We need a mechanical stage for our modular upright research microscope: the platform that carries the glass slides and moves them under the objective, sideways and front to back. Lab people scan with it for hours and must find a noted spot again. It takes one or two standard slides (76 x 26 mm, 1 to 1.2 mm thick), lying across, and holds them still. Scan at least 65 mm sideways and 45 mm front to back, readable to 0.1 mm. One hand low on the right works both knobs, no more than 140 mm below the top. A full scan takes four turns at most, at 40 N mm or less, feels smooth, and stays put when you let go.

It mounts on the stand's ring dovetail, 66 mm across the top with flanks 30 degrees from vertical. The column's face is 120 mm behind the light axis. The condenser nose, 18 mm wide, has to reach the underside of the slide anywhere in the scan. Within 10 mm of the glass, nothing may stand more than 1 mm above it. Keep the flat top within 200 x 160 mm (moving bits may overhang the sides) and the whole under 1.5 kg. Hands rest on it with 20 N, somebody will lean 50 N on a front corner, and the knobs get knocked sideways with 20 N; it must still run smoothly afterwards. Slide changes should take under 5 N from a finger and put under 2 N on the glass. The stage, and whatever holds the slides, must come off without tools. It lives at 5 to 40 °C and gets wiped with 70% ethanol.

We'd make about 800 a year. It's a premium product, so feel comes before cost. We're an ordinary instrument maker with mills, lathes, grinding and gear cutting, and suppliers for castings, mouldings, sheet metal, springs, sintering, printing and plating.

**Design reasoning**

## What the glass and the light demand

The light stands still while the slides move. If the whole top moved both ways, its opening would have to be 65 + 18 = 83 mm wide to clear the condenser, and a 76 mm slide would drop through. So the top plate moves only front to back (Y), and a holder pushes the glass sideways (X) over it. The opening is then a slot 30 mm wide and 79 mm long. At the worse end of Y the light is 5 mm beyond the centre of the slot's round end, which leaves a 10 mm radius for a 9 mm nose.

This gives three layers: a base on the dovetail, a plate of 175 x 145 x 16 mm, and a carriage in a channel across the plate's rear. Travel is 76 by 51 mm.

## Guides that ignore a resting hand

Greased dovetail slides are the simple choice. The moving layers weigh about 9 N, so a 20 N hand would triple their friction, and small moves would stick. Rolling guides avoid this.

Each slide runs on two rows of 3 mm balls in brass cages, 18 balls a row in Y and 12 in X. Balls would dent aluminium, so each row rolls between four hardened 1 mm wires in the groove corners.

The worst case is 50 N on a front corner with the plate fully forward. The near row takes 50 x 150 / 125 = 60 N, or 3.3 N a ball. The 85 mm forward lever adds 4,260 N mm x 50 mm / 45,460 mm² = 4.7 N at the end ball. That makes 8.0 N straight down on one ball, against an estimated denting limit of 10.6 N, before preload.

One rail on each axis is a 1 mm strip of hard stainless. Four set screws push it sideways to take out play, and two dog-point screws locate it. A pin in each cage's slot brings a creeping cage back at the end of a full stroke.

## Two knobs under one hand

A leadscrew would need a lead of over 16 mm to scan 65 mm in four turns, and each axis would have its own knob at its own edge. Racks with vertical pinion shafts bring both knobs to one place. The drive hangs from the plate and travels with it in Y. Fixed to the base, it would lose the X rack, which moves 51 mm with the plate.

The X shaft turns inside a fixed brass support, and the Y tube turns outside it, so neither drags the other. The knobs are 28 and 25 mm across and end 124 mm below the top.

The teeth have module 0.5 with an 18 degree slant, which spreads engagement over about half a tooth pitch. The X pinion has 17 teeth, above the 15 or so where undercutting starts, and feeds 28.1 mm a turn. The Y pinion has 21, the first count whose root (9.79 mm) clears the 9.47 mm tube, and feeds 34.7 mm a turn.

A rack does not hold itself. A wave washer on each side of a fixed backing disc presses a nylon washer against each knob with about 25 N. Each knob is screwed along its shaft until the drag is right, then locked by two set screws.

A 20 N knock at the lowest knob bends the support at its thread relief, 7 mm outside and 5 mm inside: 20 N x 109 mm / 24.9 mm³ = 88 MPa, against at least 170 MPa yield for brass bar.

## Holding glass below the objective's nose

The holder is a flat 1.5 mm stainless sheet riding 0.2 mm above the plate. Two pads locate the slide's rear edge and a straight arm its right end. A sprung finger pushes the front left corner. Its arm is joggled down level with the holder, so both stand 0.7 mm above a 1 mm slide.

The finger spring gives about 82 N mm per radian. Wound 49 degrees with a slide in place, it makes 70 N mm, and over a 64 mm lever that is 1.1 N on the glass.

The right arm is only 7 mm wide. At full right its outer edge is 83.5 mm from the light, where the marks of the Y scale begin. An arm 19.5 mm wider would reach 103 mm and cover the Y vernier when the plate is forward. With the finger's whole 1.1 N at its free end, the narrow arm bends by 1.1 N x (57.5 mm)³ / (3 x 193,000 N/mm² x 42.9 mm⁴) = 0.008 mm.

The holder's screw slots are open to the rear, so it slides forward off two loosened thumbscrews.

## Gripping the ring dovetail

Two fixed lugs at the rear of the seat hook under the dovetail. A front screw carries a sprung acetal tip that catches under the other side, and tightening it wedges the stage down. The screw's head is only 8 mm across because the plate passes 0.8 mm above it.

## Reading a position

Millimetre scales are engraved on the plate. Verniers with ten divisions over 9 mm sit on the carriage and on a bracket from the base. They read the slides directly, so gear backlash does not enter the reading.

## Making 800 a year

- **Base, plate, carriage, drive block and vernier bracket** are milled from 6061-T6 and anodised. A die-casting tool is hard to justify at this volume, and the race grooves would still need milling. Inside corners are rounded for the cutter.
- **Racks** are laser-cut brass, clamped askew for tooth cutting and then nickel plated.
- **Support, shaft, tube, disc and inserts** are turned; the support has reliefs at its threads. The pinions are hobbed. The X pinion is a separate piece pressed on its shaft.
- **Knobs** are ABS moulded over brass inserts, with draft and even walls.
- **Holder and finger** are laser-cut stainless; only the finger is bent.
- **Balls, socket screws, cage pins and washers** are bought in standard sizes.

## Order of assembly

Wires are bonded first, those on the adjusting side to their rails on the bench. Greased cages and balls go on the carriage, which slides into the plate, and X preload is set. Base and plate are joined in the same way.

The drive is built on its block and lifted in along the slanted teeth. Play round its screws sets the X mesh, and the Y rack is then adjusted to its pinion. The vernier bracket, clamp screw and holder follow.

## Check against the brief

One change named below, to the finger, is not yet in the model that follows; it holds up its release.

- **Scan of 65 x 45 mm:** met, 76 x 51 mm. With two slides in place, the front 2 mm of the front one stays out of reach.
- **One or two slides held still:** met for one, missed for the second. With two, the finger grips the front slide and the rear one is only boxed in, with about 4 mm of sideways play. The finger's arm needs a light leaf spring that presses the rear slide against the holder's right arm; its force has to be worked out so that the front slide stays gripped.
- **Read to 0.1 mm:** met in X and Y. The holder's right arm leaves the Y scale and its vernier in view over the whole scan.
- **Knobs within 140 mm, one hand:** met, 124 mm.
- **Four turns:** met, 2.7 in X and 1.5 in Y.
- **40 N mm, smooth, stays put:** to be tested; the estimate is 23 to 32 N mm. Drag will fall as the nylon beds in, and the knobs can be reset.
- **Ring dovetail:** the 67 mm seat suits the 66 mm ring and its 30 degree flanks, if the ring is about as high as the seat is deep, 8.6 mm. The brief gives no height, so the buyer has to be asked. The grip under the corner lean is to be tested.
- **Column at 120 mm:** met; the plate reaches 104 mm behind the light.
- **18 mm condenser nose:** met, with 1 mm clear at the worst end.
- **1 mm above the glass:** met, 0.7 mm.
- **Top within 200 x 160 mm:** met, 175 x 145 mm.
- **Under 1.5 kg:** met, 1.22 kg.
- **20 N hand and 50 N lean:** to be tested. The ball load is 8.0 N against 10.6 N, and preload and the moving weight use part of that margin; their share has to be worked out before release.
- **20 N knock:** to be tested; 88 MPa in the support.
- **Slide changes:** about 1.1 N on the glass, and an estimated 3.8 N at the finger's tail; to be tested.
- **Off without tools:** met, by the knurled clamp screw and thumbscrews.
- **5 to 40 °C, ethanol:** to be tested. Nothing is sealed, so careless wiping can wash grease from the races, and their steel can rust. If it does, wires and balls must change to hardened stainless. Ethanol can also crack ABS that has shrunk tight round a brass insert; if the knobs craze, they need another plastic.
- **Cost:** not costed.

The low build also costs metal. The plate is 1.2 mm thick under the X rack's trench, and the lips below its Y grooves are 0.8 mm. The thin floor of the trench helps tie the X guide's rear wall to the plate, so how far that wall gives under preload and a resting hand is still to be calculated.

design.py (build123d, millimetres) builds the pieces and their assembly, and ends with product, the parts list, where each made piece names the folder of its shop programs. Its other words: bodies: what moves as one, the first standing still; joins: how the copies of a body hold; joints: a tree, each at 0 in the pose drawn; holds_by: the pair that keeps a setting, or hand, or load; flexible: thin and springy; stops: copies that meet at the end of a range; couples: gears, screws, belts and cables; springs: their two ends; order: each copy with the way it comes from, and how far; show: about six seconds of the product at work; stands: false if it is held, hung or bolted down; mounted: what a wall, door or bench holds; comes_out: pulls right out; planet: wheels on a carrier; part_of: the larger machine; carries: the load of its use; yearly: how many are made in a year; spec: the ratings, loads, sizes and flows of such a product. Part 1 of 2:

FILE: design.py
"""Mechanical XY microscope stage: wire-race guides, coaxial rack drive and sprung slide holder."""

from math import acos, atan, cos, degrees, pi, radians, sin, sqrt, tan

from build123d import *


# Stage sizes count from the middle of the plate's top face, which stands TOP above the knob's end.
TOP = 124
M3, M3_CLEAR = 3, 3.4

# Upper plate
PLATE_W, PLATE_D, PLATE_H = 175, 145, 16
FRONT_R, REAR_R = 14, 2
OPENING_W, OPENING_L, OPENING_Y = 30, 79, -2
NOSE_LIP = 0.8  # under it, a condenser nose as wide as the opening clears both ends of the Y stroke
CEILING_Z = -10  # of the channel that straddles the base
X_FLOOR_Z = -6.3  # of the carriage's channel
TRENCH_X, TRENCH_W, TRENCH_R, TRENCH_Z = -12, 11.5, 3.5, -8.8  # room for the X rack
X_TRAVEL, Y_TRAVEL = (-23, 53), (-33, 18)

# Guides: each row of caged balls runs between four wires, in two groups either side of a slot
BALL_D, BALL_PITCH, Y_BALLS, Y_SPAN, X_BALLS, X_SPAN = 3, 4, 18, 100, 12, 87
Y_BALL_AT, X_BALL_AT = [sorted(side * (span / 2 - i * BALL_PITCH) for side in (-1, 1) for i in range(balls // 2))
                        for balls, span in ((Y_BALLS, Y_SPAN), (X_BALLS, X_SPAN))]
WIRE_D, WIRE_L, WIRE_TIP_D, WIRE_LEAD = 1, 130, 0.6, 1.5  # the pointed ends lead the balls in
GROOVE_H, GAP = 4, 1
WIRE_UP = (GROOVE_H - WIRE_D) / 2
WIRE_OUT = sqrt(((BALL_D + WIRE_D) / 2) ** 2 - WIRE_UP**2)
GROOVE_OUT = WIRE_OUT + WIRE_D / 2
CAGE_END, CAGE_H, CAGE_T, CAGE_HOLE = 3.5, 4.8, 0.5, 3.2
CAGE_SLOT_W, CAGE_CREEP = 2.1, 1  # a pin in the slot brings a creeping cage back at the stroke's ends
CAGE_PIN_D, CAGE_PIN_L, CAGE_PIN_BORE = 1.5, 8, 5.5  # driven home, it stands through the cage
RAIL_H, RAIL_T, RAIL_ROOM = 3.8, 1, 0.2
RAIL_OUT = GROOVE_OUT + RAIL_T + RAIL_ROOM
# The screws are run in until the bare slide just runs under its own weight at 5 degrees, and threadlocked
PRELOAD_AT, PRELOAD_L, PRELOAD_BORE = (-33, -11, 11, 33), 3, 16
RAIL_SCREW_AT, RAIL_SCREW_L, DOG_D, DOG_L, RAIL_HOLE = (-55, 55), 4, 2, 0.75, 2.2  # their dog points locate the rail
Y_ROW_X, Y_ROW_Z, X_ROWS, X_ROW_Z = 62.5, -13.2, (48, 66.5), -3.2
BASE_Y = -7.5
Y_MID, X_MID = BASE_Y - sum(Y_TRAVEL) / 4, 10  # middles of the cages
X_RACE_MID = X_MID + sum(X_TRAVEL) / 4
CARRIAGE_RACE_MID = X_MID - sum(X_TRAVEL) / 4
Y_RACE_MID = Y_MID - sum(Y_TRAVEL) / 4
STOP_SLOT_W, Y_STOP_TOP, X_STOP_TOP = 3.4, -5.5, -2.5
Y_STOP = (56.5, -3)  # near the rack's line, so that it does not twist the guide

# Scales and verniers
TICK_DEPTH, TICK_ANGLE, TICK_LENGTHS = 0.12, 60, (4, 3, 2)
Y_SCALE_ZERO, Y_SCALE_L, Y_VERNIER_ZERO = -47, 60, -29
X_VERNIER_ZERO, X_SCALE_L = -27.5, 90
X_SCALE_ZERO = X_VERNIER_ZERO + X_TRAVEL[0]
VERNIER_STEPS, VERNIER_PITCH = 10, 0.9
VERNIER_Y, VERNIER_W, VERNIER_IN, VERNIER_OUT = -24.5, 11.5, 87.8, 95.5
ARM_END, ARM_SCREWS, ARM_SLOT_END, ARM_SLOT_W, ARM_SLOT_R = 45, (49, 57), 41, 11.7, 3.5
ARM_Z, ARM_STEP = -20.5, 78  # the arm is thicker at its root

# Base; its seat takes a ring dovetail of 66 mm and 30 degrees, of no public standard
BASE_FOOT_W, BASE_W = 104, 2 * Y_ROW_X - GAP
BASE_L = 130
BASE_TOP, WING_Z, BASE_Z = -10.4, -16.5, -19
LIGHT_Y, SEAT_D, SEAT_ANGLE = -13.5, 67, 30
SEAT_FOOT_D = SEAT_D - 2 * (BASE_TOP - BASE_Z) * tan(radians(SEAT_ANGLE))
SEAT_RELIEFS = ((-4, 67), (8, 54))  # offset and diameter; they leave two lugs
NOSE_Y, NOSE_L = LIGHT_Y - sum(Y_TRAVEL) / 2, Y_TRAVEL[1] - Y_TRAVEL[0] + OPENING_W
SEAT_FRONT = LIGHT_Y + SEAT_RELIEFS[0][0] - SEAT_RELIEFS[0][1] / 2

# Clamp screw
CLAMP_Z, CLAMP_D, CLAMP_PITCH = -14.8, 5, 0.8
CLAMP_HEAD_Y, CLAMP_HEAD_D, CLAMP_HEAD_L = -84.5, 8, 13
CLAMP_GUIDE_D, CLAMP_GUIDE_L = 5.2, 10
STEM_L, STEM_BORE, STEM_THREAD_L, STEM_IN_HEAD = 38.5, 2.5, 15, 5
HEAD_TAP_L, HEAD_ROOM_D, HEAD_ROOM_L, HEAD_NEST_D, HEAD_NEST_L = 6.2, 4.2, 7.7, 3.1, 11.8
PLUNGER_TRAVEL = 1.5  # then the tip's back lands on the stem
PLUNGER_D, PLUNGER_L, PLUNGER_HEAD_D, PLUNGER_HEAD_H = 2.3, STEM_L + PLUNGER_TRAVEL, 3.8, 1
TIP_D, TIP_L, TIP_FLAT_D = 4, 4.8, 1  # its cone lies along the dovetail's flank
TIP_BORE, TIP_BORE_L, PEG_D, PEG_L = 1.55, 2.8, 1.6, 2.5
COIL_D, COIL_WIRE, COIL_L = 2.9, 0.4, HEAD_NEST_L - STEM_IN_HEAD - PLUNGER_HEAD_H

# Carriage
CARRIAGE_X = (-66.5, 101.5)
CARRIAGE_Y, CARRIAGE_W = sum(X_ROWS) / 2, X_ROWS[1] - X_ROWS[0] - GAP
CARRIAGE_TOP, CARRIAGE_Z = 0.2, -6
FLANGE_W, FLANGE_T = CARRIAGE_W + 2 * (GAP - 0.2), 0.8  # covers the ball rows, and brings the vernier up to its scale

# Racks and pinions; play round their screws lets the drive block set the X mesh, and then the Y rack its own
MODULE, PRESSURE_ANGLE, HELIX, BACKLASH = 0.5, 20, 18, 0.02  # the pinions are right-handed
FACE_MODULE = MODULE / cos(radians(HELIX))
FACE_PRESSURE = atan(tan(radians(PRESSURE_ANGLE)) / cos(radians(HELIX)))
TOOTH_PITCH = pi * FACE_MODULE
X_TEETH, Y_TEETH = 17, 21
X_PITCH_R, Y_PITCH_R = FACE_MODULE * X_TEETH / 2, FACE_MODULE * Y_TEETH / 2
DRIVE_X, DRIVE_Y = 75.5, 44
X_RACK_T, Y_RACK_T = 2.5, 3
X_RACK_W, X_RACK_ENDS, X_RACK_SCREWS, X_RACK_SCREW_Y = 10.5, (-57, 24.5), (38, 88), 54
Y_RACK_W, Y_RACK_ENDS, Y_RACK_SCREWS, Y_RACK_SCREW_X = 28, (-38.5, 22.5), (20, 34, 48), 47
Y_RACK_EDGE, Y_RACK_EAR = 6, 5
SUNK_HEAD_D, BLIND_TAP_L = 6.7, 4.75  # the X rack lies fixed on countersunk screws

# Coaxial drive, from the top down
X_PINION_TOP, X_PINION_H, X_PINION_BORE, PINION_ROOM_D = -6.2, 2.8, 4, 12
X_BOSS_D, Y_BOSS_D, BOSS_H = 7.5, 9.6, 0.3  # they keep the teeth off the thrust washers
WASHER_T, WAVE_H = 1, 0.6  # a wave washer is 1.08 high when free, and pushes with 25 N
BLOCK_W, BLOCK_H, BLOCK_ENDS, BLOCK_R, BLOCK_PLAY = 15, 5, (-18, 22), 3, 1
BLOCK_SCREWS, BLOCK_TAP_L = (-13, 18), 6  # the rear one is also the X stop
BLOCK_Z = CEILING_Z - BLOCK_H
SUPPORT_AF, SUPPORT_HEX_H, SUPPORT_THREAD, SUPPORT_PITCH = 12, 2.5, 8, 0.75  # this short, fine thread outlasts the hollow neck
TUBE_D, SHAFT_BORE, TUBE_BORE, PLAY = 9.5, 5, 7.5, 0.03  # bores
LOWER_BORE, BORE_STEP = 4.5, 47  # the shaft's lower journal passes freely through the upper bore
SUPPORT_WAIST, SHAFT_WAIST, JOURNAL_L, GRUB_ROOM = 7.2, 4.2, 10, 6
Y_PINION_TOP, Y_PINION_H = BLOCK_Z - SUPPORT_HEX_H - WASHER_T, 4
Y_INSERT_TOP, Y_INSERT_L, INSERT_D = -77, 17, 12.5
# Each knob is screwed along its shaft to squeeze its wave washer, and then locked by two set screws
TUBE_END, TUBE_THREAD, TUBE_PITCH, TUBE_THREAD_L, TUBE_NECK_L, Y_INSERT_BORE_L = -93.5, 9, 0.5, 3.2, 4.3, 14
DISC_TOP = Y_INSERT_TOP - Y_INSERT_L - WASHER_T - WAVE_H
DISC_AF, DISC_H, DISC_THREAD, DISC_PITCH, DISC_ROOM_D, DISC_ROOM_H = 14, 4, 7, 0.5, 8.4, 0.6
X_INSERT_TOP = DISC_TOP - DISC_H - WAVE_H - WASHER_T
X_INSERT_L, X_INSERT_BORE_L, SPIGOT_D, SPIGOT_H = 20, 13.5, 8, 1.8
SHAFT_END, SHAFT_THREAD, SHAFT_PITCH, SHAFT_THREAD_L = -120.5, 4, 0.7, 7
SHAFT_NECK_L = 10.5  # the set screws bear on this neck, clear of journal and thread
COLLAR_D, KNOB_WALL, KNOB_DRAFT = 16.5, 2.4, 0.75
Y_KNOB = {"d": 28, "h": 18, "collar": 6.5, "flutes": 18}
X_KNOB = {"d": 25, "h": 16.5, "collar": 5.8, "flutes": 16}
X_COLLAR_DROP = 0.5  # the insert, not the plastic, meets the friction washer
FLUTE_R, FLUTE_DEPTH = 2, 0.6
Y_FOOT_D, Y_FOOT_H = 16, 8.1
GRUB_L, GRUB_ANGLES, GRUB_DROP = 4, (60, 150), 11  # inside the skirts, clear of the plastic

# Slide holder; slides of 76 x 26 x 1 (ISO 8037-1) lie across the opening, one against the pads and a second before it
SHEET_T = 1.5
HOLDER_X = (-82, PLATE_W / 2 - TICK_LENGTHS[0] - X_TRAVEL[1])  # at full right it leaves the Y scale's marks in view
HOLDER_REAR, HOLDER_BAR = 67.5, 43
PADS, PAD_W, PAD_Y = (-46, 4.5), 10.5, 18.5
SIDE_X, SIDE_Y, SIDE_R, INNER_R = 23.5, -14.5, 5, 3  # the right arm, against the slide's end
NOTCH_W, NOTCH_L = 13.5, 7
THUMB_X, THUMB_Y = (-56, 25), 56.5
THUMB_HEAD_D, THUMB_HEAD_H, THUMB_NECK_D, THUMB_NECK_H, THUMB_L = 7.5, 3.5, 5, 3, 6
HOLDER_TOP = CARRIAGE_TOP + SHEET_T
KNURL_DEPTH, KNURL_TEETH = 0.25, 28

# Finger, about its pivot, with x along the arm
PIVOT, FINGER_ANGLE, FINGER_SWING = (-74, 53), -60, 30
HUB_R, HUB_BACK_R, PIVOT_D = 9, 10.5, 5.5
FINGER_INNER = ((69.5, 15.5), (35.5, 4))
FINGER_OUTER = ((15, -7), (45, -3), (67.5, 8))
FINGER_THROAT = ((9.5, -12), (11.5, -8.5))
HUB_ENDS, FINGER_TIP_R = (70, 228), 1  # where the outline joins and leaves the hub
JOGGLE_X, JOGGLE_ANGLE, BEND_R = 18.5, 12, 1.5
TAIL_AT, TAIL_ANGLE, TAIL_W, TAIL_L, TAIL_RISE, TAIL_R = (4.5, -21), -75, 7, 6.5, 55, 2.5
CAP_D, CAP_H, CAP_LID, CAP_LIFT = 13.5, 5.3, 1, 0.1
CAP_ROOM_D, CAP_BOSS_D = 10, 6.4
HOLD_DOWN_D, HOLD_DOWN_SEAT_D = 12, 12.2  # a wave washer, 0.9 high when free, holds the finger flat with 6 N
CAP_HOLE_D, CAP_HOLE_ANGLE, LEG_CIRCLE = 1.3, 130, 4.2
STUD_D, STUD_AF, STUD_HEAD_D = 4, 3.4, 4.8  # riveted flush; its flats fix the spring's wind-up
PIN_D, PIN_CIRCLE, PIN_ANGLE, PIN_SLOT_W, PIN_SHANK_D, PIN_HEAD_D = 4, 9, 90, 4.2, 3, 4.2  # riveted flush
SPRING_WIRE, SPRING_R, SPRING_TURNS, SPRING_PITCH = 0.9, 4, 3, 0.95
SPRING_BEND_R, SPRING_LEG = 1.35, 0.4
LEG_LEAD = degrees(atan(SPRING_BEND_R / SPRING_R))
SPRING_ANGLE = CAP_HOLE_ANGLE - LEG_LEAD
FINGER_TOP = HOLDER_TOP + SHEET_T
SPRING_Z = FINGER_TOP + (CAP_LIFT + CAP_H - CAP_LID - SPRING_TURNS * SPRING_PITCH) / 2

ABOVE = (Align.CENTER, Align.CENTER, Align.MIN)
BELOW = (Align.CENTER, Align.CENTER, Align.MAX)
FLIP = Rot(X=180)


def polar(r, angle):
    return (r * cos(radians(angle)), r * sin(radians(angle)))


def section(*points):
    """Half the section of a turned piece, from (diameter, z) corners."""
    with BuildSketch(Plane.XZ) as half:
        Polygon(*[(d / 2, z) for d, z in points], align=None)
    return half.sketch


def knurl(d):
    """The grooves of a straight knurl."""
    with BuildSketch() as grooves:
        with PolarLocations(d / 2, KNURL_TEETH):
            Rectangle(KNURL_DEPTH * sqrt(2), KNURL_DEPTH * sqrt(2), rotation=45)
    return grooves.sketch


def ticks(steps, pitch):
    """Place and length of each tick: long at the tens, middling at the fives."""
    return [(i * pitch, TICK_LENGTHS[(i % 10 > 0) + (i % 5 > 0)]) for i in range(steps + 1)]


def graduation(steps, pitch):
    """V grooves in a row along x, reaching from the edge toward +y."""
    half = TICK_DEPTH * tan(radians(TICK_ANGLE / 2))
    with BuildPart() as marks:
        for length in TICK_LENGTHS:
            with BuildSketch(Plane.XZ):
                with Locations([(x, 0) for x, long in ticks(steps, pitch) if long == length]):
                    Polygon((-half, 0), (0, -TICK_DEPTH), (half, 0), align=None)
            extrude(amount=-length)
    return marks.part


def stop_slot(travel):
    """Middle and length of a slot that moves by travel over a standing M3 screw."""
    return -sum(travel) / 2, travel[1] - travel[0] + M3


def pinion_outline(teeth):
    """Involute outline in the face, with a tooth on +x."""
    pitch_r = FACE_MODULE * teeth / 2
    base_r, root_r, tip_r = pitch_r * cos(FACE_PRESSURE), pitch_r - 1.25 * MODULE, pitch_r + MODULE

    def half_tooth(r):
        roll = acos(min(1, base_r / r))
        return degrees((TOOTH_PITCH / 2 - BACKLASH) / (2 * pitch_r) + tan(FACE_PRESSURE) - FACE_PRESSURE - tan(roll) + roll)

    with BuildSketch() as wheel:
        with BuildLine():
            for i in range(teeth):
                at, step = 360 * i / teeth, 360 / teeth
                for side in (-1, 1):
                    flank = [polar(r, at + side * half_tooth(r)) for r in (root_r, base_r, pitch_r, tip_r)]
                    Line(*flank[:2])
                    ThreePointArc(*flank[1:])
                RadiusArc(polar(tip_r, at - half_tooth(tip_r)), flank[-1], -tip_r)
                RadiusArc(flank[0], polar(root_r, at + step - half_tooth(root_r)), -root_r)
        make_face()
    return wheel.sketch


def twist(teeth, rise):
    """Degrees by which a pinion's teeth wind over a rise."""
    return degrees(rise * tan(radians(HELIX)) / (FACE_MODULE * teeth / 2))


def pinion(teeth, foot, top):
    """Helical teeth between two heights; at z = 0 a tooth would lie on +x."""
    face = Location((0, 0, foot), twist(teeth, foot)) * pinion_outline(teeth).face()
    return Solid.extrude_linear_with_rotation(face, (0, 0, foot), (0, 0, top - foot), twist(teeth, top - foot))


# A rack is drawn as it is clamped for cutting: askew by the helix angle, so that its teeth run along z
ASKEW = Plane.XY.rotated((0, HELIX, 0))


def gap_numbers(ends):
    """The first and the last of a rack's tooth gaps; they run out through both ends."""
    return round(ends[0] / TOOTH_PITCH) - 1, round(ends[1] / TOOTH_PITCH) + 1


def rack_gaps(ends):
    """Tooth gaps along the pitch line y = 0, open toward -y."""
    mouth, floor = [MODULE * (pi / 4 + depth * tan(radians(PRESSURE_ANGLE))) for depth in (1, -1.25)]
    first, last = gap_numbers(ends)
    with BuildPart() as cuts:
        with BuildSketch():
            with Locations([(i * pi * MODULE, 0) for i in range(first, last + 1)]):
                Polygon((-mouth, -MODULE), (mouth, -MODULE), (floor, 1.25 * MODULE), (-floor, 1.25 * MODULE), align=None)
        extrude(amount=ends[1] - ends[0], both=True)
    return cuts.part


def plate_outline():
    with BuildSketch() as outline:
        Rectangle(PLATE_W, PLATE_D)
        fillet(outline.vertices().group_by(Axis.Y)[0], FRONT_R)
        fillet(outline.vertices().group_by(Axis.Y)[-1], REAR_R)
    return outline.sketch


def block_outline(play=0):
    with BuildSketch() as outline:
        with Locations((0, sum(BLOCK_ENDS) / 2)):
            RectangleRounded(BLOCK_W + 2 * play, BLOCK_ENDS[1] - BLOCK_ENDS[0] + 2 * play, BLOCK_R + play)
    return outline.sketch


def make_plate():
    with BuildPart() as plate:
        extrude(plate_outline(), -PLATE_H)
        with BuildSketch():
            with Locations((0, OPENING_Y)):
                SlotOverall(OPENING_L, OPENING_W, rotation=90)
        extrude(amount=-PLATE_H, mode=Mode.SUBTRACT)
        # Room for the condenser's nose, round the light's path over the Y stroke
        with BuildSketch(Plane.XY.offset(-NOSE_LIP)):
            with Locations((0, NOSE_Y)):
                SlotOverall(NOSE_L, OPENING_W, rotation=90)
        extrude(amount=-PLATE_H, mode=Mode.SUBTRACT)
        # Y channel and its race grooves; the left one also takes the rail
        with BuildSketch(Plane.XZ):
            with Locations((0, CEILING_Z)):
                Rectangle(2 * Y_ROW_X + GAP, PLATE_H, align=(Align.CENTER, Align.MAX))
            with Locations((-Y_ROW_X - RAIL_OUT, Y_ROW_Z)):
                Rectangle(2 * Y_ROW_X + RAIL_OUT + GROOVE_OUT, GROOVE_H, align=(Align.MIN, Align.CENTER))
        extrude(amount=PLATE_D, both=True, mode=Mode.SUBTRACT)
        # X channel and its race grooves; the rear one also takes the rail
        with BuildSketch(Plane.YZ):
            with Locations((CARRIAGE_Y, X_FLOOR_Z)):
                Rectangle(CARRIAGE_W + 2 * GAP, PLATE_H, align=(Align.CENTER, Align.MIN))
            with Locations((X_ROWS[0] - GROOVE_OUT, X_ROW_Z)):
                Rectangle(X_ROWS[1] - X_ROWS[0] + GROOVE_OUT + RAIL_OUT, GROOVE_H, align=(Align.MIN, Align.CENTER))
        extrude(amount=PLATE_W, both=True, mode=Mode.SUBTRACT)
        with BuildSketch(Plane.XY.offset(X_FLOOR_Z)):
            with Locations((TRENCH_X, X_ROWS[0] - GAP / 2)):
                RectangleRounded(PLATE_W, TRENCH_W, TRENCH_R, align=(Align.MIN, Align.MIN))
        extrude(amount=TRENCH_Z - X_FLOOR_Z, mode=Mode.SUBTRACT)
        # Seat of the drive block, room for the X pinion, and the Y stop slot
        with BuildSketch(Plane.XY.offset(CEILING_Z)):
            with Locations((DRIVE_X, DRIVE_Y)):
                add(block_outline(BLOCK_PLAY))
        extrude(amount=-PLATE_H, mode=Mode.SUBTRACT)
        with Locations((DRIVE_X, DRIVE_Y, CEILING_Z)):
            Cylinder(PINION_ROOM_D / 2, CARRIAGE_Z - CEILING_Z, align=ABOVE, mode=Mode.SUBTRACT)
            with Locations([(0, y) for y in BLOCK_SCREWS]):
                Cylinder(M3 / 2, BLOCK_TAP_L, align=ABOVE, mode=Mode.SUBTRACT)
        middle, length = stop_slot(Y_TRAVEL)
        with BuildSketch(Plane.XY.offset(CEILING_Z)):
            with Locations((Y_STOP[0], Y_STOP[1] + middle)):
                SlotOverall(length, STOP_SLOT_W, rotation=90)
        extrude(amount=Y_STOP_TOP - CEILING_Z, mode=Mode.SUBTRACT)
        # Preload screws, from the left and from the rear
        with Locations([Plane((-PLATE_W / 2, Y_RACE_MID + y, Y_ROW_Z), z_dir=(-1, 0, 0)) for y in PRELOAD_AT + RAIL_SCREW_AT]):
            CounterBoreHole(M3 / 2, M3_CLEAR / 2, PRELOAD_BORE, PLATE_W / 2 - Y_ROW_X)
        with Locations([Plane((X_RACE_MID + x, PLATE_D / 2, X_ROW_Z), z_dir=(0, 1, 0)) for x in PRELOAD_AT + RAIL_SCREW_AT]):
            Hole(M3 / 2, PLATE_D / 2 - X_ROWS[1])
        with Locations(Location((PLATE_W / 2, Y_SCALE_ZERO, 0), 90)):
            add(graduation(Y_SCALE_L, 1), mode=Mode.SUBTRACT)
        with Locations((X_SCALE_ZERO, X_ROWS[1] + GAP / 2)):
            add(graduation(X_SCALE_L, 1), mode=Mode.SUBTRACT)
    return plate.part


BASE_TAPPED = [Y_STOP, *[(x, VERNIER_Y) for x in ARM_SCREWS], *[(Y_RACK_SCREW_X, y) for y in Y_RACK_SCREWS]]
BASE_PINS = [(side * (Y_ROW_X - GROOVE_OUT), BASE_Y, Y_ROW_Z) for side in (-1, 1)]
CARRIAGE_PINS = [(CARRIAGE_RACE_MID, side * ((CARRIAGE_W + GAP) / 2 - GROOVE_OUT), X_ROW_Z) for side in (-1, 1)]


def make_base():
    with BuildPart() as base:
        with BuildSketch(Plane.XZ.offset(-BASE_Y)):
            with Locations((0, BASE_TOP)):
                Rectangle(BASE_FOOT_W, BASE_TOP - BASE_Z, align=(Align.CENTER, Align.MAX))
                Rectangle(BASE_W, BASE_TOP - WING_Z, align=(Align.CENTER, Align.MAX))
            with Locations((-Y_ROW_X, Y_ROW_Z), (Y_ROW_X, Y_ROW_Z)):
                Rectangle(2 * GROOVE_OUT, GROOVE_H, mode=Mode.SUBTRACT)
        extrude(amount=BASE_L / 2, both=True)
        # Dovetail seat
        with Locations((0, LIGHT_Y, BASE_Z)):
            Cone(SEAT_FOOT_D / 2, SEAT_D / 2, BASE_TOP - BASE_Z, align=ABOVE, mode=Mode.SUBTRACT)
            for offset_y, d in SEAT_RELIEFS:
                with Locations((0, offset_y)):
                    Cylinder(d / 2, PLATE_H, align=ABOVE, mode=Mode.SUBTRACT)
        with Locations(Plane((0, -PLATE_D / 2, CLAMP_Z), z_dir=(0, -1, 0))):
            CounterBoreHole(CLAMP_D / 2, CLAMP_GUIDE_D / 2, CLAMP_GUIDE_L, SEAT_D / 2)
        # Slot for the vernier's arm, and the tapped holes
        with BuildSketch(Plane.XY.offset(BASE_Z)):
            with Locations((ARM_SLOT_END, VERNIER_Y)):
                RectangleRounded(BASE_FOOT_W, ARM_SLOT_W, ARM_SLOT_R, align=(Align.MIN, Align.CENTER))
        extrude(amount=WING_Z - BASE_Z, mode=Mode.SUBTRACT)
        with Locations(BASE_TAPPED):
            Hole(M3 / 2, -2 * BASE_Z)
        with Locations([Plane(at, z_dir=(at[0], 0, 0)) for at in BASE_PINS]):
            Hole(CAGE_PIN_D / 2, CAGE_PIN_BORE)
    return base.part


def make_carriage():
    """Origin on the middle line of the guide."""
    with BuildPart() as carriage:
        with BuildSketch(Plane.YZ.offset(CARRIAGE_X[0])):
            with Locations((0, CARRIAGE_TOP)):
                Rectangle(CARRIAGE_W, CARRIAGE_TOP - CARRIAGE_Z, align=(Align.CENTER, Align.MAX))
                Rectangle(FLANGE_W, FLANGE_T, align=(Align.CENTER, Align.MAX))
            with Locations((0, X_ROW_Z)):
                with GridLocations(CARRIAGE_W + GAP, 0, 2, 1):
                    Rectangle(2 * GROOVE_OUT, GROOVE_H, mode=Mode.SUBTRACT)
        extrude(amount=CARRIAGE_X[1] - CARRIAGE_X[0])
        with Locations([(x, THUMB_Y - CARRIAGE_Y) for x in THUMB_X]):
            Hole(M3 / 2, PLATE_H)
        with Locations([(x, X_RACK_SCREW_Y - CARRIAGE_Y, CARRIAGE_Z) for x in X_RACK_SCREWS]):
            Cylinder(M3 / 2, BLIND_TAP_L, align=ABOVE, mode=Mode.SUBTRACT)
        with Locations([Plane(at, z_dir=(0, at[1], 0)) for at in CARRIAGE_PINS]):
            Hole(CAGE_PIN_D / 2, CAGE_PIN_BORE)
        middle, length = stop_slot(X_TRAVEL)
        with BuildSketch(Plane.XY.offset(CARRIAGE_Z)):
            with Locations((DRIVE_X + middle, DRIVE_Y + BLOCK_SCREWS[1] - CARRIAGE_Y)):
                SlotOverall(length, STOP_SLOT_W)
        extrude(amount=X_STOP_TOP - CARRIAGE_Z, mode=Mode.SUBTRACT)
        with Locations(Location((X_VERNIER_ZERO + VERNIER_STEPS * VERNIER_PITCH, FLANGE_W / 2, CARRIAGE_TOP), 180)):
            add(graduation(VERNIER_STEPS, VERNIER_PITCH), mode=Mode.SUBTRACT)
    return carriage.part


def make_vernier():
    with BuildPart() as vernier:
        with BuildSketch(Plane.XZ):
            Polygon((ARM_END, ARM_Z), (ARM_STEP, ARM_Z), (ARM_STEP, BASE_Z), (VERNIER_OUT, BASE_Z), (VERNIER_OUT, 0),
                    (VERNIER_IN, 0), (VERNIER_IN, WING_Z), (ARM_END, WING_Z), align=None)
        extrude(amount=VERNIER_W / 2, both=True)
        with Locations([(x, 0) for x in ARM_SCREWS]):
            Hole(M3_CLEAR / 2, -2 * BASE_Z)
        with Locations(Location((VERNIER_IN, Y_VERNIER_ZERO - VERNIER_Y + VERNIER_STEPS * VERNIER_PITCH, 0), -90)):
            add(graduation(VERNIER_STEPS, VERNIER_PITCH), mode=Mode.SUBTRACT)
    return vernier.part


WIRE_PROFILE = ((WIRE_TIP_D, -WIRE_L / 2), (WIRE_D, WIRE_LEAD - WIRE_L / 2), (WIRE_D, WIRE_L / 2 - WIRE_LEAD), (WIRE_TIP_D, WIRE_L / 2))


def make_wire():
    with BuildPart() as wire:
        revolve(section((0, -WIRE_L / 2), *WIRE_PROFILE, (0, WIRE_L / 2)))
    return wire.part


def rail_blank():
    with BuildSketch() as blank:
        RectangleRounded(WIRE_L, RAIL_H, 0.5)
        with Locations([(x, 0) for x in RAIL_SCREW_AT]):
            Circle(RAIL_HOLE / 2, mode=Mode.SUBTRACT)
    return blank.sketch


def make_rail():
    with BuildPart() as rail:
        extrude(rail_blank(), RAIL_T)
    return rail.part


def cage_blank(travel, balls):
    with BuildSketch() as blank:
        RectangleRounded(2 * (balls[-1] + CAGE_END), CAGE_H, 1)
        SlotOverall((travel[1] - travel[0]) / 2 + CAGE_PIN_D + 2 * CAGE_CREEP, CAGE_SLOT_W, mode=Mode.SUBTRACT)
        with Locations([(x, 0) for x in balls]):
            Circle(CAGE_HOLE / 2, mode=Mode.SUBTRACT)
    return blank.sketch


def make_cage(travel, balls):
    with BuildPart() as cage:
        extrude(cage_blank(travel, balls), CAGE_T / 2, both=True)
    return cage.part


X_RACK_HOLES = [(x - DRIVE_X, X_RACK_SCREW_Y - DRIVE_Y - X_PITCH_R) for x in X_RACK_SCREWS]
Y_RACK_HOLES = [(y - DRIVE_Y, DRIVE_X - Y_PITCH_R - Y_RACK_SCREW_X) for y in Y_RACK_SCREWS]


def x_rack_blank():
    """Origin at the pitch point."""
    start, end = X_RACK_ENDS
    with BuildSketch() as blank:
        with Locations((start, -MODULE)):
            Rectangle(end - start, X_RACK_W, align=(Align.MIN, Align.MIN))
        fillet(blank.vertices().group_by(Axis.Y)[-1], 2)
    return blank.sketch


def make_x_rack():
    with BuildPart() as rack:
        extrude(ASKEW * x_rack_blank(), X_RACK_T)
        add(rack_gaps(X_RACK_ENDS), mode=Mode.SUBTRACT)
        with Locations([ASKEW.location * Pos(at) * FLIP for at in X_RACK_HOLES]):
            CounterSinkHole(M3_CLEAR / 2, SUNK_HEAD_D / 2, X_RACK_T, 90)
    return rack.part


def y_rack_blank():
    """Origin at the pitch point."""
    start, end = Y_RACK_ENDS
    back, first, last = Y_RACK_W - MODULE, Y_RACK_HOLES[0][0] - Y_RACK_EAR, Y_RACK_HOLES[-1][0] + Y_RACK_EAR
    with BuildSketch() as blank:
        Polygon((start, -MODULE), (end, -MODULE), (end, Y_RACK_EDGE), (last, back), (first, back), (start, Y_RACK_EDGE), align=None)
        fillet(blank.vertices().filter_by_position(Axis.Y, 0, Y_RACK_W), 2)
        with Locations(Y_RACK_HOLES):
            Circle(M3_CLEAR / 2, mode=Mode.SUBTRACT)
    return blank.sketch


def make_y_rack():
    with BuildPart() as rack:
        extrude(ASKEW * y_rack_blank(), Y_RACK_T)
        add(rack_gaps(Y_RACK_ENDS), mode=Mode.SUBTRACT)
    return rack.part


def make_block():
    with BuildPart() as block:
        extrude(block_outline(), BLOCK_H)
        Hole(SUPPORT_THREAD / 2, 2 * BLOCK_H)
        with Locations([(0, y) for y in BLOCK_SCREWS]):
            Hole(M3_CLEAR / 2, 2 * BLOCK_H)
    return block.part


SUPPORT_SHOULDER = DISC_TOP - BLOCK_Z
SUPPORT_END = SUPPORT_SHOULDER - DISC_H + DISC_ROOM_H
LOWER_JOURNAL = Y_INSERT_TOP - GRUB_DROP + GRUB_ROOM - BLOCK_Z  # it ends above the set screws, which squeeze the tube
SUPPORT_WAISTS = ((-SUPPORT_HEX_H - WASHER_T - JOURNAL_L, LOWER_JOURNAL + JOURNAL_L), (LOWER_JOURNAL, TUBE_END - BLOCK_Z - 1))
SUPPORT_RELIEF, DISC_RELIEF = (7, 1.3), (6.3, 1.1)  # diameter and width


def make_support():
    """Origin on the hexagon's seat; block and backing disc are screwed on with threadlocker."""
    journal, end = TUBE_BORE - PLAY, SUPPORT_END
    waists = [corner for top, foot in SUPPORT_WAISTS for corner in ((journal, top), (SUPPORT_WAIST, top - 1), (SUPPORT_WAIST, foot + 1), (journal, foot))]
    with BuildPart() as support:
        revolve(section(
            (0, BLOCK_H), (SUPPORT_THREAD - 1, BLOCK_H), (SUPPORT_THREAD, BLOCK_H - 0.5), (SUPPORT_THREAD, SUPPORT_RELIEF[1]),
            SUPPORT_RELIEF, (SUPPORT_RELIEF[0], 0), (journal, 0), *waists,
            (journal, SUPPORT_SHOULDER), (DISC_RELIEF[0], SUPPORT_SHOULDER), (DISC_RELIEF[0], SUPPORT_SHOULDER - DISC_RELIEF[1]),
            (DISC_THREAD, SUPPORT_SHOULDER - DISC_RELIEF[1]), (DISC_THREAD, end + 0.3), (DISC_THREAD - 0.6, end), (0, end)))
        with BuildSketch():
            RegularPolygon(SUPPORT_AF / 2, 6, major_radius=False)
        extrude(amount=-SUPPORT_HEX_H)
        with Locations((0, 0, BLOCK_H)):
            CounterBoreHole(LOWER_BORE / 2, SHAFT_BORE / 2, BORE_STEP, TOP)
    return support.part


SHAFT_L, PINION_SEAT_D = X_PINION_TOP - SHAFT_END, X_PINION_BORE + 0.04
SHAFT_JOURNALS = (CEILING_Z - JOURNAL_L - X_PINION_TOP, DISC_TOP - DISC_H + JOURNAL_L - X_PINION_TOP)


def make_shaft():
    """It bears only at the two ends of the support's bore."""
    upper, lower, neck = SHAFT_BORE - PLAY, LOWER_BORE - PLAY, SHAFT_NECK_L - SHAFT_L
    with BuildPart() as shaft:
        revolve(section(
            (0, 0), (PINION_SEAT_D - 0.4, 0), (PINION_SEAT_D, -0.4), (PINION_SEAT_D, -X_PINION_H), (upper, -X_PINION_H),
            (upper, SHAFT_JOURNALS[0]), (SHAFT_WAIST, SHAFT_JOURNALS[0]), (SHAFT_WAIST, SHAFT_JOURNALS[1]), (lower, SHAFT_JOURNALS[1]),
            (lower, neck), (SHAFT_THREAD, neck), (SHAFT_THREAD, 0.5 - SHAFT_L), (SHAFT_THREAD - 1, -SHAFT_L), (0, -SHAFT_L)))
    return shaft.part


def make_x_pinion():
    with BuildPart() as wheel:
        Cylinder(X_BOSS_D / 2, X_PINION_H, align=BELOW)
        add(pinion(X_TEETH, BOSS_H - X_PINION_H, 0))
        Hole(X_PINION_BORE / 2, 2 * X_PINION_H)
    return wheel.part


TUBE_L = Y_PINION_TOP - TUBE_END


def make_tube():
    d, neck = TUBE_D - PLAY, TUBE_NECK_L - TUBE_L
    with BuildPart() as tube:
        revolve(section(
            (0, 0), (Y_BOSS_D, 0), (Y_BOSS_D, -Y_PINION_H / 2), (d, -Y_PINION_H / 2), (d, neck), (TUBE_THREAD, neck),
            (TUBE_THREAD, 0.3 - TUBE_L), (TUBE_THREAD - 0.6, -TUBE_L), (0, -TUBE_L)))
        add(pinion(Y_TEETH, -Y_PINION_H, -BOSS_H))
        Hole(TUBE_BORE / 2, TOP)
    return tube.part


def make_disc():
    """A hexagon, for a socket that fits inside the Y knob's skirt."""
    with BuildPart() as disc:
        with BuildSketch():
            RegularPolygon(DISC_AF / 2, 6, major_radius=False)
        extrude(amount=-DISC_H)
        with Locations(Plane((0, 0, -DISC_H), z_dir=(0, 0, -1))):
            CounterBoreHole(DISC_THREAD / 2, DISC_ROOM_D / 2, DISC_ROOM_H, DISC_H)
    return disc.part


def y_insert_blank():
    with BuildPart() as insert:
        Cylinder(INSERT_D / 2, Y_INSERT_L, align=BELOW)
        with Locations((0, 0, -Y_INSERT_L)):
            Cylinder(Y_FOOT_D / 2, Y_FOOT_H, align=ABOVE)
        CounterBoreHole(TUBE_THREAD / 2, TUBE_D / 2, Y_INSERT_BORE_L, TOP)
    return insert.part


def x_insert_blank():
    with BuildPart() as insert:
        Cylinder(INSERT_D / 2, X_INSERT_L, align=BELOW)
        Cylinder(SPIGOT_D / 2, SPIGOT_H, align=ABOVE)
        with Locations((0, 0, SPIGOT_H)):
            CounterBoreHole(SHAFT_THREAD / 2, LOWER_BORE / 2, SPIGOT_H + X_INSERT_BORE_L, TOP)
    return insert.part


def knob_blank(d, h, collar, flutes):
    """A fluted cup under a collar; origin on the collar's top."""
    slope, rim = tan(radians(KNOB_DRAFT)), -collar - h
    with BuildPart() as knob:
        revolve(section(
            (INSERT_D, 0), (COLLAR_D, 0), (COLLAR_D + 2 * slope * collar, -collar), (d - 2 * slope * h, -collar), (d, rim),
            (d - 2 * KNOB_WALL, rim), (d - 2 * KNOB_WALL - 2 * slope * h, -collar - KNOB_WALL), (INSERT_D, -collar - KNOB_WALL)))
        fillet(knob.edges().filter_by_position(Axis.Z, -collar - KNOB_WALL, -collar - KNOB_WALL).sort_by(SortBy.RADIUS)[-1], 1)
        fillet(knob.edges().filter_by_position(Axis.Z, -collar, -collar).sort_by(SortBy.RADIUS)[0], 0.8)
        fillet([knob.edges().filter_by_position(Axis.Z, z, z).sort_by(SortBy.RADIUS)[-1] for z in (0, -collar)], 0.5)
        with Locations((0, 0, rim)):
            with PolarLocations(d / 2 + FLUTE_R - FLUTE_DEPTH, flutes, start_angle=180 / flutes):
                Cone(FLUTE_R, FLUTE_R + slope * (h + 1), h + 1, align=ABOVE, mode=Mode.SUBTRACT)
    return knob.part


def cross_drilled(blank, d, drop):
    """Two radial holes for the set screws."""
    with BuildPart() as piece:
        add(blank)
        with Locations([Plane((0, 0, -drop), z_dir=(*polar(1, angle), 0)) for angle in GRUB_ANGLES]):
            Cylinder(d / 2, Y_KNOB["d"], align=ABOVE, mode=Mode.SUBTRACT)
    return piece.part


def make_y_insert():
    return cross_drilled(y_insert_blank(), M3, GRUB_DROP)


def make_x_insert():
    return cross_drilled(x_insert_blank(), M3, GRUB_DROP)


def make_y_knob():
    return cross_drilled(knob_blank(**Y_KNOB), M3_CLEAR, GRUB_DROP)


def make_x_knob():
    return cross_drilled(knob_blank(**X_KNOB), M3_CLEAR, GRUB_DROP - X_COLLAR_DROP)


PIN_AT = (PIVOT[0] + polar(PIN_CIRCLE, PIN_ANGLE)[0], PIVOT[1] + polar(PIN_CIRCLE, PIN_ANGLE)[1])


def flatted(d, across):
    with BuildSketch() as stud:
        Circle(d / 2)
        Rectangle(across, 2 * d, mode=Mode.INTERSECT)
    return stud.sketch


# Countersunk rivet heads, flush with the holder's underside, so that it slides off its loosened thumbscrews
PIN_HEAD, STUD_HEAD = [Pos(0, 0, -SHEET_T) * Cone(head_d / 2, d / 2, (head_d - d) / 2, align=ABOVE)
                       for d, head_d in ((PIN_SHANK_D, PIN_HEAD_D), (STUD_AF - 0.1, STUD_HEAD_D))]


def holder_blank():
    left, right = HOLDER_X
    pads = [corner for x in PADS for corner in ((x, HOLDER_BAR), (x, PAD_Y), (x + PAD_W, PAD_Y), (x + PAD_W, HOLDER_BAR))]
    with BuildSketch() as blank:
        Polygon((left, HOLDER_BAR), *pads, (SIDE_X, HOLDER_BAR), (SIDE_X, SIDE_Y),
                (right, SIDE_Y), (right, HOLDER_REAR), (left, HOLDER_REAR), align=None)
        fillet([v for v in blank.vertices() if v.Y == HOLDER_BAR or v.X == left], INNER_R)
        fillet([v for v in blank.vertices() if (v.X, v.Y) == (right, SIDE_Y)], SIDE_R)
        # Window for the vernier, and open slots for the thumbscrews
        with Locations((X_VERNIER_ZERO + VERNIER_STEPS * VERNIER_PITCH / 2, HOLDER_REAR)):
            RectangleRounded(NOTCH_W, 2 * NOTCH_L, 0.5, mode=Mode.SUBTRACT)
        with Locations([(x, HOLDER_REAR) for x in THUMB_X]):
            SlotCenterToCenter(2 * (HOLDER_REAR - THUMB_Y), M3_CLEAR, rotation=90, mode=Mode.SUBTRACT)
        with Locations(PIVOT):
            add(flatted(STUD_D, STUD_AF), mode=Mode.SUBTRACT)
    return blank.sketch


def make_holder():
    with BuildPart() as holder:
        extrude(holder_blank(), SHEET_T)
        with Locations(PIN_AT):
            Hole(PIN_SHANK_D / 2, 2 * SHEET_T)
        for place, head in ((PIN_AT, PIN_HEAD), (PIVOT, STUD_HEAD)):
            add(Pos(*place, SHEET_T) * head, mode=Mode.SUBTRACT)
    return holder.part


def make_pin():
    """The finger's stop; origin on the shoulder that stands on the holder."""
    with BuildPart() as pin:
        Cylinder(PIN_D / 2, SHEET_T, align=ABOVE)
        Cylinder(PIN_SHANK_D / 2, SHEET_T, align=BELOW)
        add(PIN_HEAD)
    return pin.part


TAIL = Location(TAIL_AT, TAIL_ANGLE)
SPRING_HOLE = polar(LEG_CIRCLE, SPRING_ANGLE - LEG_LEAD - FINGER_ANGLE)


def finger_plan():
    """Hub and arm from above, with the stop pin's notch."""
    rear, front = [(TAIL * Pos(0, side * TAIL_W / 2)).position for side in (-1, 1)]
    spare = degrees((PIN_SLOT_W - PIN_D) / 2 / PIN_CIRCLE)
    with BuildSketch() as plan:
        with BuildLine():
            hub = ThreePointArc(polar(HUB_R, HUB_ENDS[0]), polar(HUB_BACK_R, sum(HUB_ENDS) / 2), polar(HUB_R, HUB_ENDS[1]))
            Polyline(hub @ 1, rear, front, FINGER_THROAT[0])
            ThreePointArc(*FINGER_THROAT, FINGER_OUTER[0])
            ThreePointArc(*FINGER_OUTER)
            Line(FINGER_OUTER[-1], FINGER_INNER[0])
            ThreePointArc(*FINGER_INNER, hub @ 0)
        make_face()
        fillet(plan.vertices().sort_by(Axis.X)[-1], FINGER_TIP_R)
        with BuildLine(mode=Mode.PRIVATE) as swing:
            CenterArc((0, 0), PIN_CIRCLE, PIN_ANGLE - FINGER_ANGLE + spare, FINGER_SWING - 2 * spare)
        SlotArc(swing.edge(), PIN_SLOT_W, mode=Mode.SUBTRACT)
    return plan.sketch


def bent_strip(*corners):
    """Side view of the sheet, from the corners of its middle line."""
    with BuildSketch() as side:
        with BuildLine():
            FilletPolyline(*corners, radius=BEND_R + SHEET_T / 2)
        trace(line_width=SHEET_T)
    return side.sketch


JOGGLE_RUN = SHEET_T / tan(radians(JOGGLE_ANGLE))
TAIL_KNEE = (BEND_R + SHEET_T / 2) * tan(radians(TAIL_RISE / 2)) + 0.5


def make_finger():
    middle, reach = SHEET_T / 2, FINGER_INNER[0][0] + 1
    rise = polar(TAIL_L, TAIL_RISE)
    with BuildPart() as tail:
        with BuildSketch(Plane.XZ):
            add(bent_strip((0, middle), (TAIL_KNEE, middle), (TAIL_KNEE + rise[0], middle + rise[1])))
        extrude(amount=TAIL_W / 2, both=True)
        fillet(tail.faces().sort_by(Axis((0, 0, 0), (rise[0], 0, rise[1])))[-1].edges().sort_by(SortBy.LENGTH)[:2], TAIL_R)
    with BuildPart() as finger:
        extrude(finger_plan(), 2 * SHEET_T, both=True)
        # The joggle brings the arm down to the slide
        with BuildSketch(Plane.XZ):
            add(bent_strip((-reach, middle), (JOGGLE_X, middle), (JOGGLE_X + JOGGLE_RUN, -middle), (reach, -middle)))
        extrude(amount=reach, both=True, mode=Mode.INTERSECT)
        with Locations(TAIL):
            add(tail.part)
        Hole(PIVOT_D / 2, 2 * SHEET_T)
        with Locations(SPRING_HOLE):
            Hole(CAP_HOLE_D / 2, 2 * SHEET_T)
    return finger.part


CAP_SEAT = SHEET_T + CAP_LIFT
CAP_HOLES = [polar(LEG_CIRCLE, CAP_HOLE_ANGLE + turn) for turn in (0, 180)]


def cap_body():
    """Origin on the shoulder that stands on the holder. One hole hooks the spring, the other takes the riveting jig's pin."""
    top, journal = CAP_SEAT + CAP_H, PIVOT_D - PLAY
    with BuildPart() as cap:
        revolve(section((0, top), (CAP_D - 0.8, top), (CAP_D, top - 0.4), (CAP_D, CAP_SEAT), (journal, CAP_SEAT), (journal, 0), (0, 0)))
        for d, depth in ((CAP_ROOM_D, CAP_H - CAP_LID), (HOLD_DOWN_SEAT_D, WAVE_H - CAP_LIFT)):
            with BuildSketch(Plane.XY.offset(CAP_SEAT)):
                Circle(d / 2)
                Circle(CAP_BOSS_D / 2, mode=Mode.SUBTRACT)
            extrude(amount=depth, mode=Mode.SUBTRACT)
        with Locations([(*at, top) for at in CAP_HOLES]):
            Hole(CAP_HOLE_D / 2, 2 * CAP_LID)
    return cap.part


def make_cap():
    with BuildPart() as cap:
        add(cap_body())
        extrude(flatted(STUD_D, STUD_AF), -SHEET_T)
        add(STUD_HEAD)
    return cap.part


def make_finger_spring():
    """Right-hand coil; one leg drops into the finger, the other rises into the cap."""
    height = SPRING_TURNS * SPRING_PITCH
    with BuildPart() as spring:
        with BuildLine() as path:
            coil = Helix(SPRING_PITCH, height, SPRING_R)
            for end, way in ((0, -1), (1, 1)):
                knee = TangentArc(coil @ end, coil @ end + Vector(0, way, way) * SPRING_BEND_R, tangent=(coil % end) * way)
                Line(knee @ 1, knee @ 1 + (knee % 1) * SPRING_LEG)
        with BuildSketch(Plane(path.wire() @ 0, z_dir=path.wire() % 0)):
            Circle(SPRING_WIRE / 2)
        sweep(path=path.wire(), is_frenet=False)
    return spring.part


def make_thumbscrew():
    """Origin on the shoulder."""
    top = THUMB_NECK_H + THUMB_HEAD_H
    with BuildPart() as screw:
        revolve(section(
            (0, top), (THUMB_HEAD_D - 0.8, top), (THUMB_HEAD_D, top - 0.4), (THUMB_HEAD_D, THUMB_NECK_H), (THUMB_NECK_D, THUMB_NECK_H),
            (THUMB_NECK_D, 0), (M3, 0), (M3, 0.4 - THUMB_L), (M3 - 0.8, -THUMB_L), (0, -THUMB_L)))
        extrude(knurl(THUMB_HEAD_D), top, mode=Mode.SUBTRACT)
    return screw.part


def make_clamp_stem():
    with BuildPart() as stem:
        Cylinder(CLAMP_D / 2, STEM_L, align=ABOVE)
        chamfer(stem.edges().filter_by(GeomType.CIRCLE), 0.5)
        Hole(STEM_BORE / 2, TOP)
    return stem.part


def make_clamp_head():
    """Also the end screw that shuts in plunger and spring; it is threadlocked on the stem."""
    with BuildPart() as head:
        Cylinder(CLAMP_HEAD_D / 2, CLAMP_HEAD_L, align=BELOW)
        chamfer(head.edges().filter_by(GeomType.CIRCLE), 0.5)
        extrude(knurl(CLAMP_HEAD_D), -CLAMP_HEAD_L, mode=Mode.SUBTRACT)
        CounterBoreHole(HEAD_ROOM_D / 2, CLAMP_D / 2, HEAD_TAP_L, HEAD_ROOM_L)
        Hole(HEAD_NEST_D / 2, HEAD_NEST_L)
    return head.part


def make_plunger():
    with BuildPart() as plunger:
        Cylinder(PLUNGER_D / 2, PLUNGER_L, align=ABOVE)
        Cylinder(PEG_D / 2, PLUNGER_L + PEG_L, align=ABOVE)
        chamfer(plunger.edges().sort_by(Axis.Z)[-1], 0.2)
        Cylinder(PLUNGER_HEAD_D / 2, PLUNGER_HEAD_H, align=BELOW)
    return plunger.part


TIP_CONE_L = (TIP_D - TIP_FLAT_D) / 2 * tan(radians(SEAT_ANGLE))


def make_tip():
    with BuildPart() as tip:
        revolve(section((0, TIP_L), (TIP_FLAT_D, TIP_L), (TIP_D, TIP_L - TIP_CONE_L), (TIP_D, 0), (TIP_BORE, 0), (TIP_BORE, TIP_BORE_L), (0, TIP_BORE_L)))
    return tip.part


def ring(outer, bore, height):
    with BuildPart() as piece:
        Cylinder(outer / 2, height, align=ABOVE)
        Hole(bore / 2, 2 * height)
    return piece.part


def make_plunger_spring():
    return ring(COIL_D, COIL_D - 2 * COIL_WIRE, COIL_L)


# Bought parts


def make_wave_washer(outer=14, bore=8.2, sheet=0.15):
    wave = (WAVE_H - sheet) / 2
    rims = [Edge.make_spline([(*polar(d / 2, a), wave + wave * cos(radians(3 * a))) for a in range(0, 360, 10)], periodic=True) for d in (bore, outer)]
    with BuildPart() as washer:
        extrude(Face.make_surface_from_curves(*rims), amount=sheet, dir=(0, 0, 1))
    return washer.part


def make_screw(length, key, *head, point=((M3, 0.35), (2.3, 0))):
    """An M3 screw with a hexagon socket; head and point: their (diameter, z) corners from the top down."""
    with BuildPart() as screw:
        revolve(section((0, head[0][1]), *head, *[(d, z - length) for d, z in point], (0, -length)))
        with BuildSketch(Plane.XY.offset(head[0][1])):
            RegularPolygon(key / 2, 6, major_radius=False)
        extrude(amount=-1.3, mode=Mode.SUBTRACT)
    return screw.part


def make_cap_screw(length):
    return make_screw(length, 2.5, (5, 3), (5.5, 2.7), (5.5, 0), (M3, 0))


def make_set_screw(length, **point):
    return make_screw(length, 1.5, (M3, 0), **point)


def make_spring_pin(wall=0.3, slit=0.18):
    with BuildPart() as pin:
        Cylinder(CAGE_PIN_D / 2, CAGE_PIN_L, align=BELOW)
        chamfer(pin.edges().filter_by(GeomType.CIRCLE), 0.35, wall / 2)
        Hole(CAGE_PIN_D / 2 - wall, CAGE_PIN_L)
        with Locations((CAGE_PIN_D / 2, 0)):
            Box(CAGE_PIN_D, slit, CAGE_PIN_L, align=BELOW, mode=Mode.SUBTRACT)
    return pin.part


def make_ball():
    with BuildPart() as ball:
        Sphere(BALL_D / 2)
    return ball.part


def at(x=0, y=0, z=0, turn=0):
    return Location((x, y, TOP + z), turn)


def point(x=0, y=0, z=0):
    return [x, y, TOP + z]


def drive(z, turn=0):
    return at(DRIVE_X, DRIVE_Y, z, turn)


def clamp(y):
    return at(0, y, CLAMP_Z) * Rot(X=-90)


def row(x, y, z, outward):
    """A ball row's frame: x along it, z from the slide toward the plate."""
    return Plane(point(x, y, z), x_dir=(abs(outward[1]), abs(outward[0]), 0), z_dir=(*outward, 0)).location


def grubs(z, d):
    return [drive(z, angle) * Pos(d / 2 + GRUB_L) * Rot(Y=90) for angle in GRUB_ANGLES]

STEM_Y = CLAMP_HEAD_Y - STEM_IN_HEAD
LEFT, RIGHT = [row(side * Y_ROW_X, Y_MID, Y_ROW_Z, (side, 0)) for side in (-1, 1)]
FRONT, REAR = [row(X_MID, y, X_ROW_Z, (0, side)) for y, side in zip(X_ROWS, (-1, 1))]
ROWS = ((LEFT, Y_BALL_AT), (RIGHT, Y_BALL_AT), (FRONT, X_BALL_AT), (REAR, X_BALL_AT))
X_RACE, CARRIAGE_RACE = Pos(X_RACE_MID - X_MID), Pos(CARRIAGE_RACE_MID - X_MID)
Y_RACE, BASE_RACE = Pos(Y_RACE_MID - Y_MID), Pos(BASE_Y - Y_MID)
# Wires 1 to 8 lie in the plate, 9 to 12 in the base and 13 to 16 in the carriage
RACES = [(LEFT * Y_RACE, 1), (RIGHT * Y_RACE, 1), (FRONT * X_RACE, 1), (REAR * X_RACE, 1),
         (LEFT * BASE_RACE, -1), (RIGHT * BASE_RACE, -1), (FRONT * CARRIAGE_RACE, -1), (REAR * CARRIAGE_RACE, -1)]
RAILS = (LEFT * Y_RACE, REAR * X_RACE)
X_RACK_Z, Y_RACK_Z = CARRIAGE_Z - X_RACK_T, BASE_Z - Y_RACK_T

if __name__ == "__main__":
    wire, ball, rail = make_wire(), make_ball(), make_rail()
    y_cage, x_cage, cage_pin = make_cage(Y_TRAVEL, Y_BALL_AT), make_cage(X_TRAVEL, X_BALL_AT), make_spring_pin()
    thumbscrew, wave_washer, nylon_washer = make_thumbscrew(), make_wave_washer(), ring(16, 8.4, WASHER_T)
    short_screw, long_screw, preload_screw = make_cap_screw(8), make_cap_screw(10), make_set_screw(PRELOAD_L)
    sunk_screw = make_screw(6, 2, (SUNK_HEAD_D, 0), (M3, (M3 - SUNK_HEAD_D) / 2))
    grub, rail_screw = make_set_screw(GRUB_L), make_set_screw(RAIL_SCREW_L, point=((M3, DOG_L + 0.2), (2.6, DOG_L), (DOG_D, DOG_L), (DOG_D, 0)))
    assembly = Compound(children=[
        at() * make_base(),  # Base-1
        at() * make_plate(),  # Upper plate-1
        at(0, CARRIAGE_Y) * make_carriage(),  # Carriage-1
        *[race * Pos(0, up, side * WIRE_OUT) * Rot(Y=90) * wire for race, side in RACES for up in (-WIRE_UP, WIRE_UP)],  # Race wire
        *[place * y_cage for place in (LEFT, RIGHT)],  # Y ball cage
        *[place * x_cage for place in (FRONT, REAR)],  # X ball cage
        *[race * Pos(0, 0, CAGE_PIN_L - CAGE_PIN_BORE - GROOVE_OUT) * cage_pin for race, side in RACES if side < 0],  # Cage pin
        *[place * Pos(x) * Rot(X=-90) * ball for place, balls in ROWS for x in balls],  # Ball
        *[place * Pos(0, 0, GROOVE_OUT) * rail for place in RAILS],  # Adjusting rail
        *[place * Pos(x, 0, GROOVE_OUT + RAIL_T + PRELOAD_L) * preload_screw for place in RAILS for x in PRELOAD_AT],  # Preload screw
        *[place * Pos(x, 0, GROOVE_OUT + RAIL_T + RAIL_SCREW_L - DOG_L) * rail_screw for place in RAILS for x in RAIL_SCREW_AT],  # Rail screw
        at(*Y_STOP, WING_Z) * FLIP * long_screw,  # Y stop screw-1
        at(0, VERNIER_Y) * make_vernier(),  # Y vernier-1
        *[at(x, VERNIER_Y, ARM_Z) * FLIP * short_screw for x in ARM_SCREWS],  # Vernier screw
        at(DRIVE_X - Y_PITCH_R, DRIVE_Y, Y_RACK_Z, 90) * Rot(Y=-HELIX) * make_y_rack(),  # Y rack-1
        *[at(Y_RACK_SCREW_X, y, Y_RACK_Z) * FLIP * short_screw for y in Y_RACK_SCREWS],  # Y rack screw
        at(DRIVE_X, DRIVE_Y + X_PITCH_R, X_RACK_Z) * Rot(Y=-HELIX) * make_x_rack(),  # X rack-1
        *[at(x, X_RACK_SCREW_Y, X_RACK_Z) * FLIP * sunk_screw for x in X_RACK_SCREWS],  # X rack screw
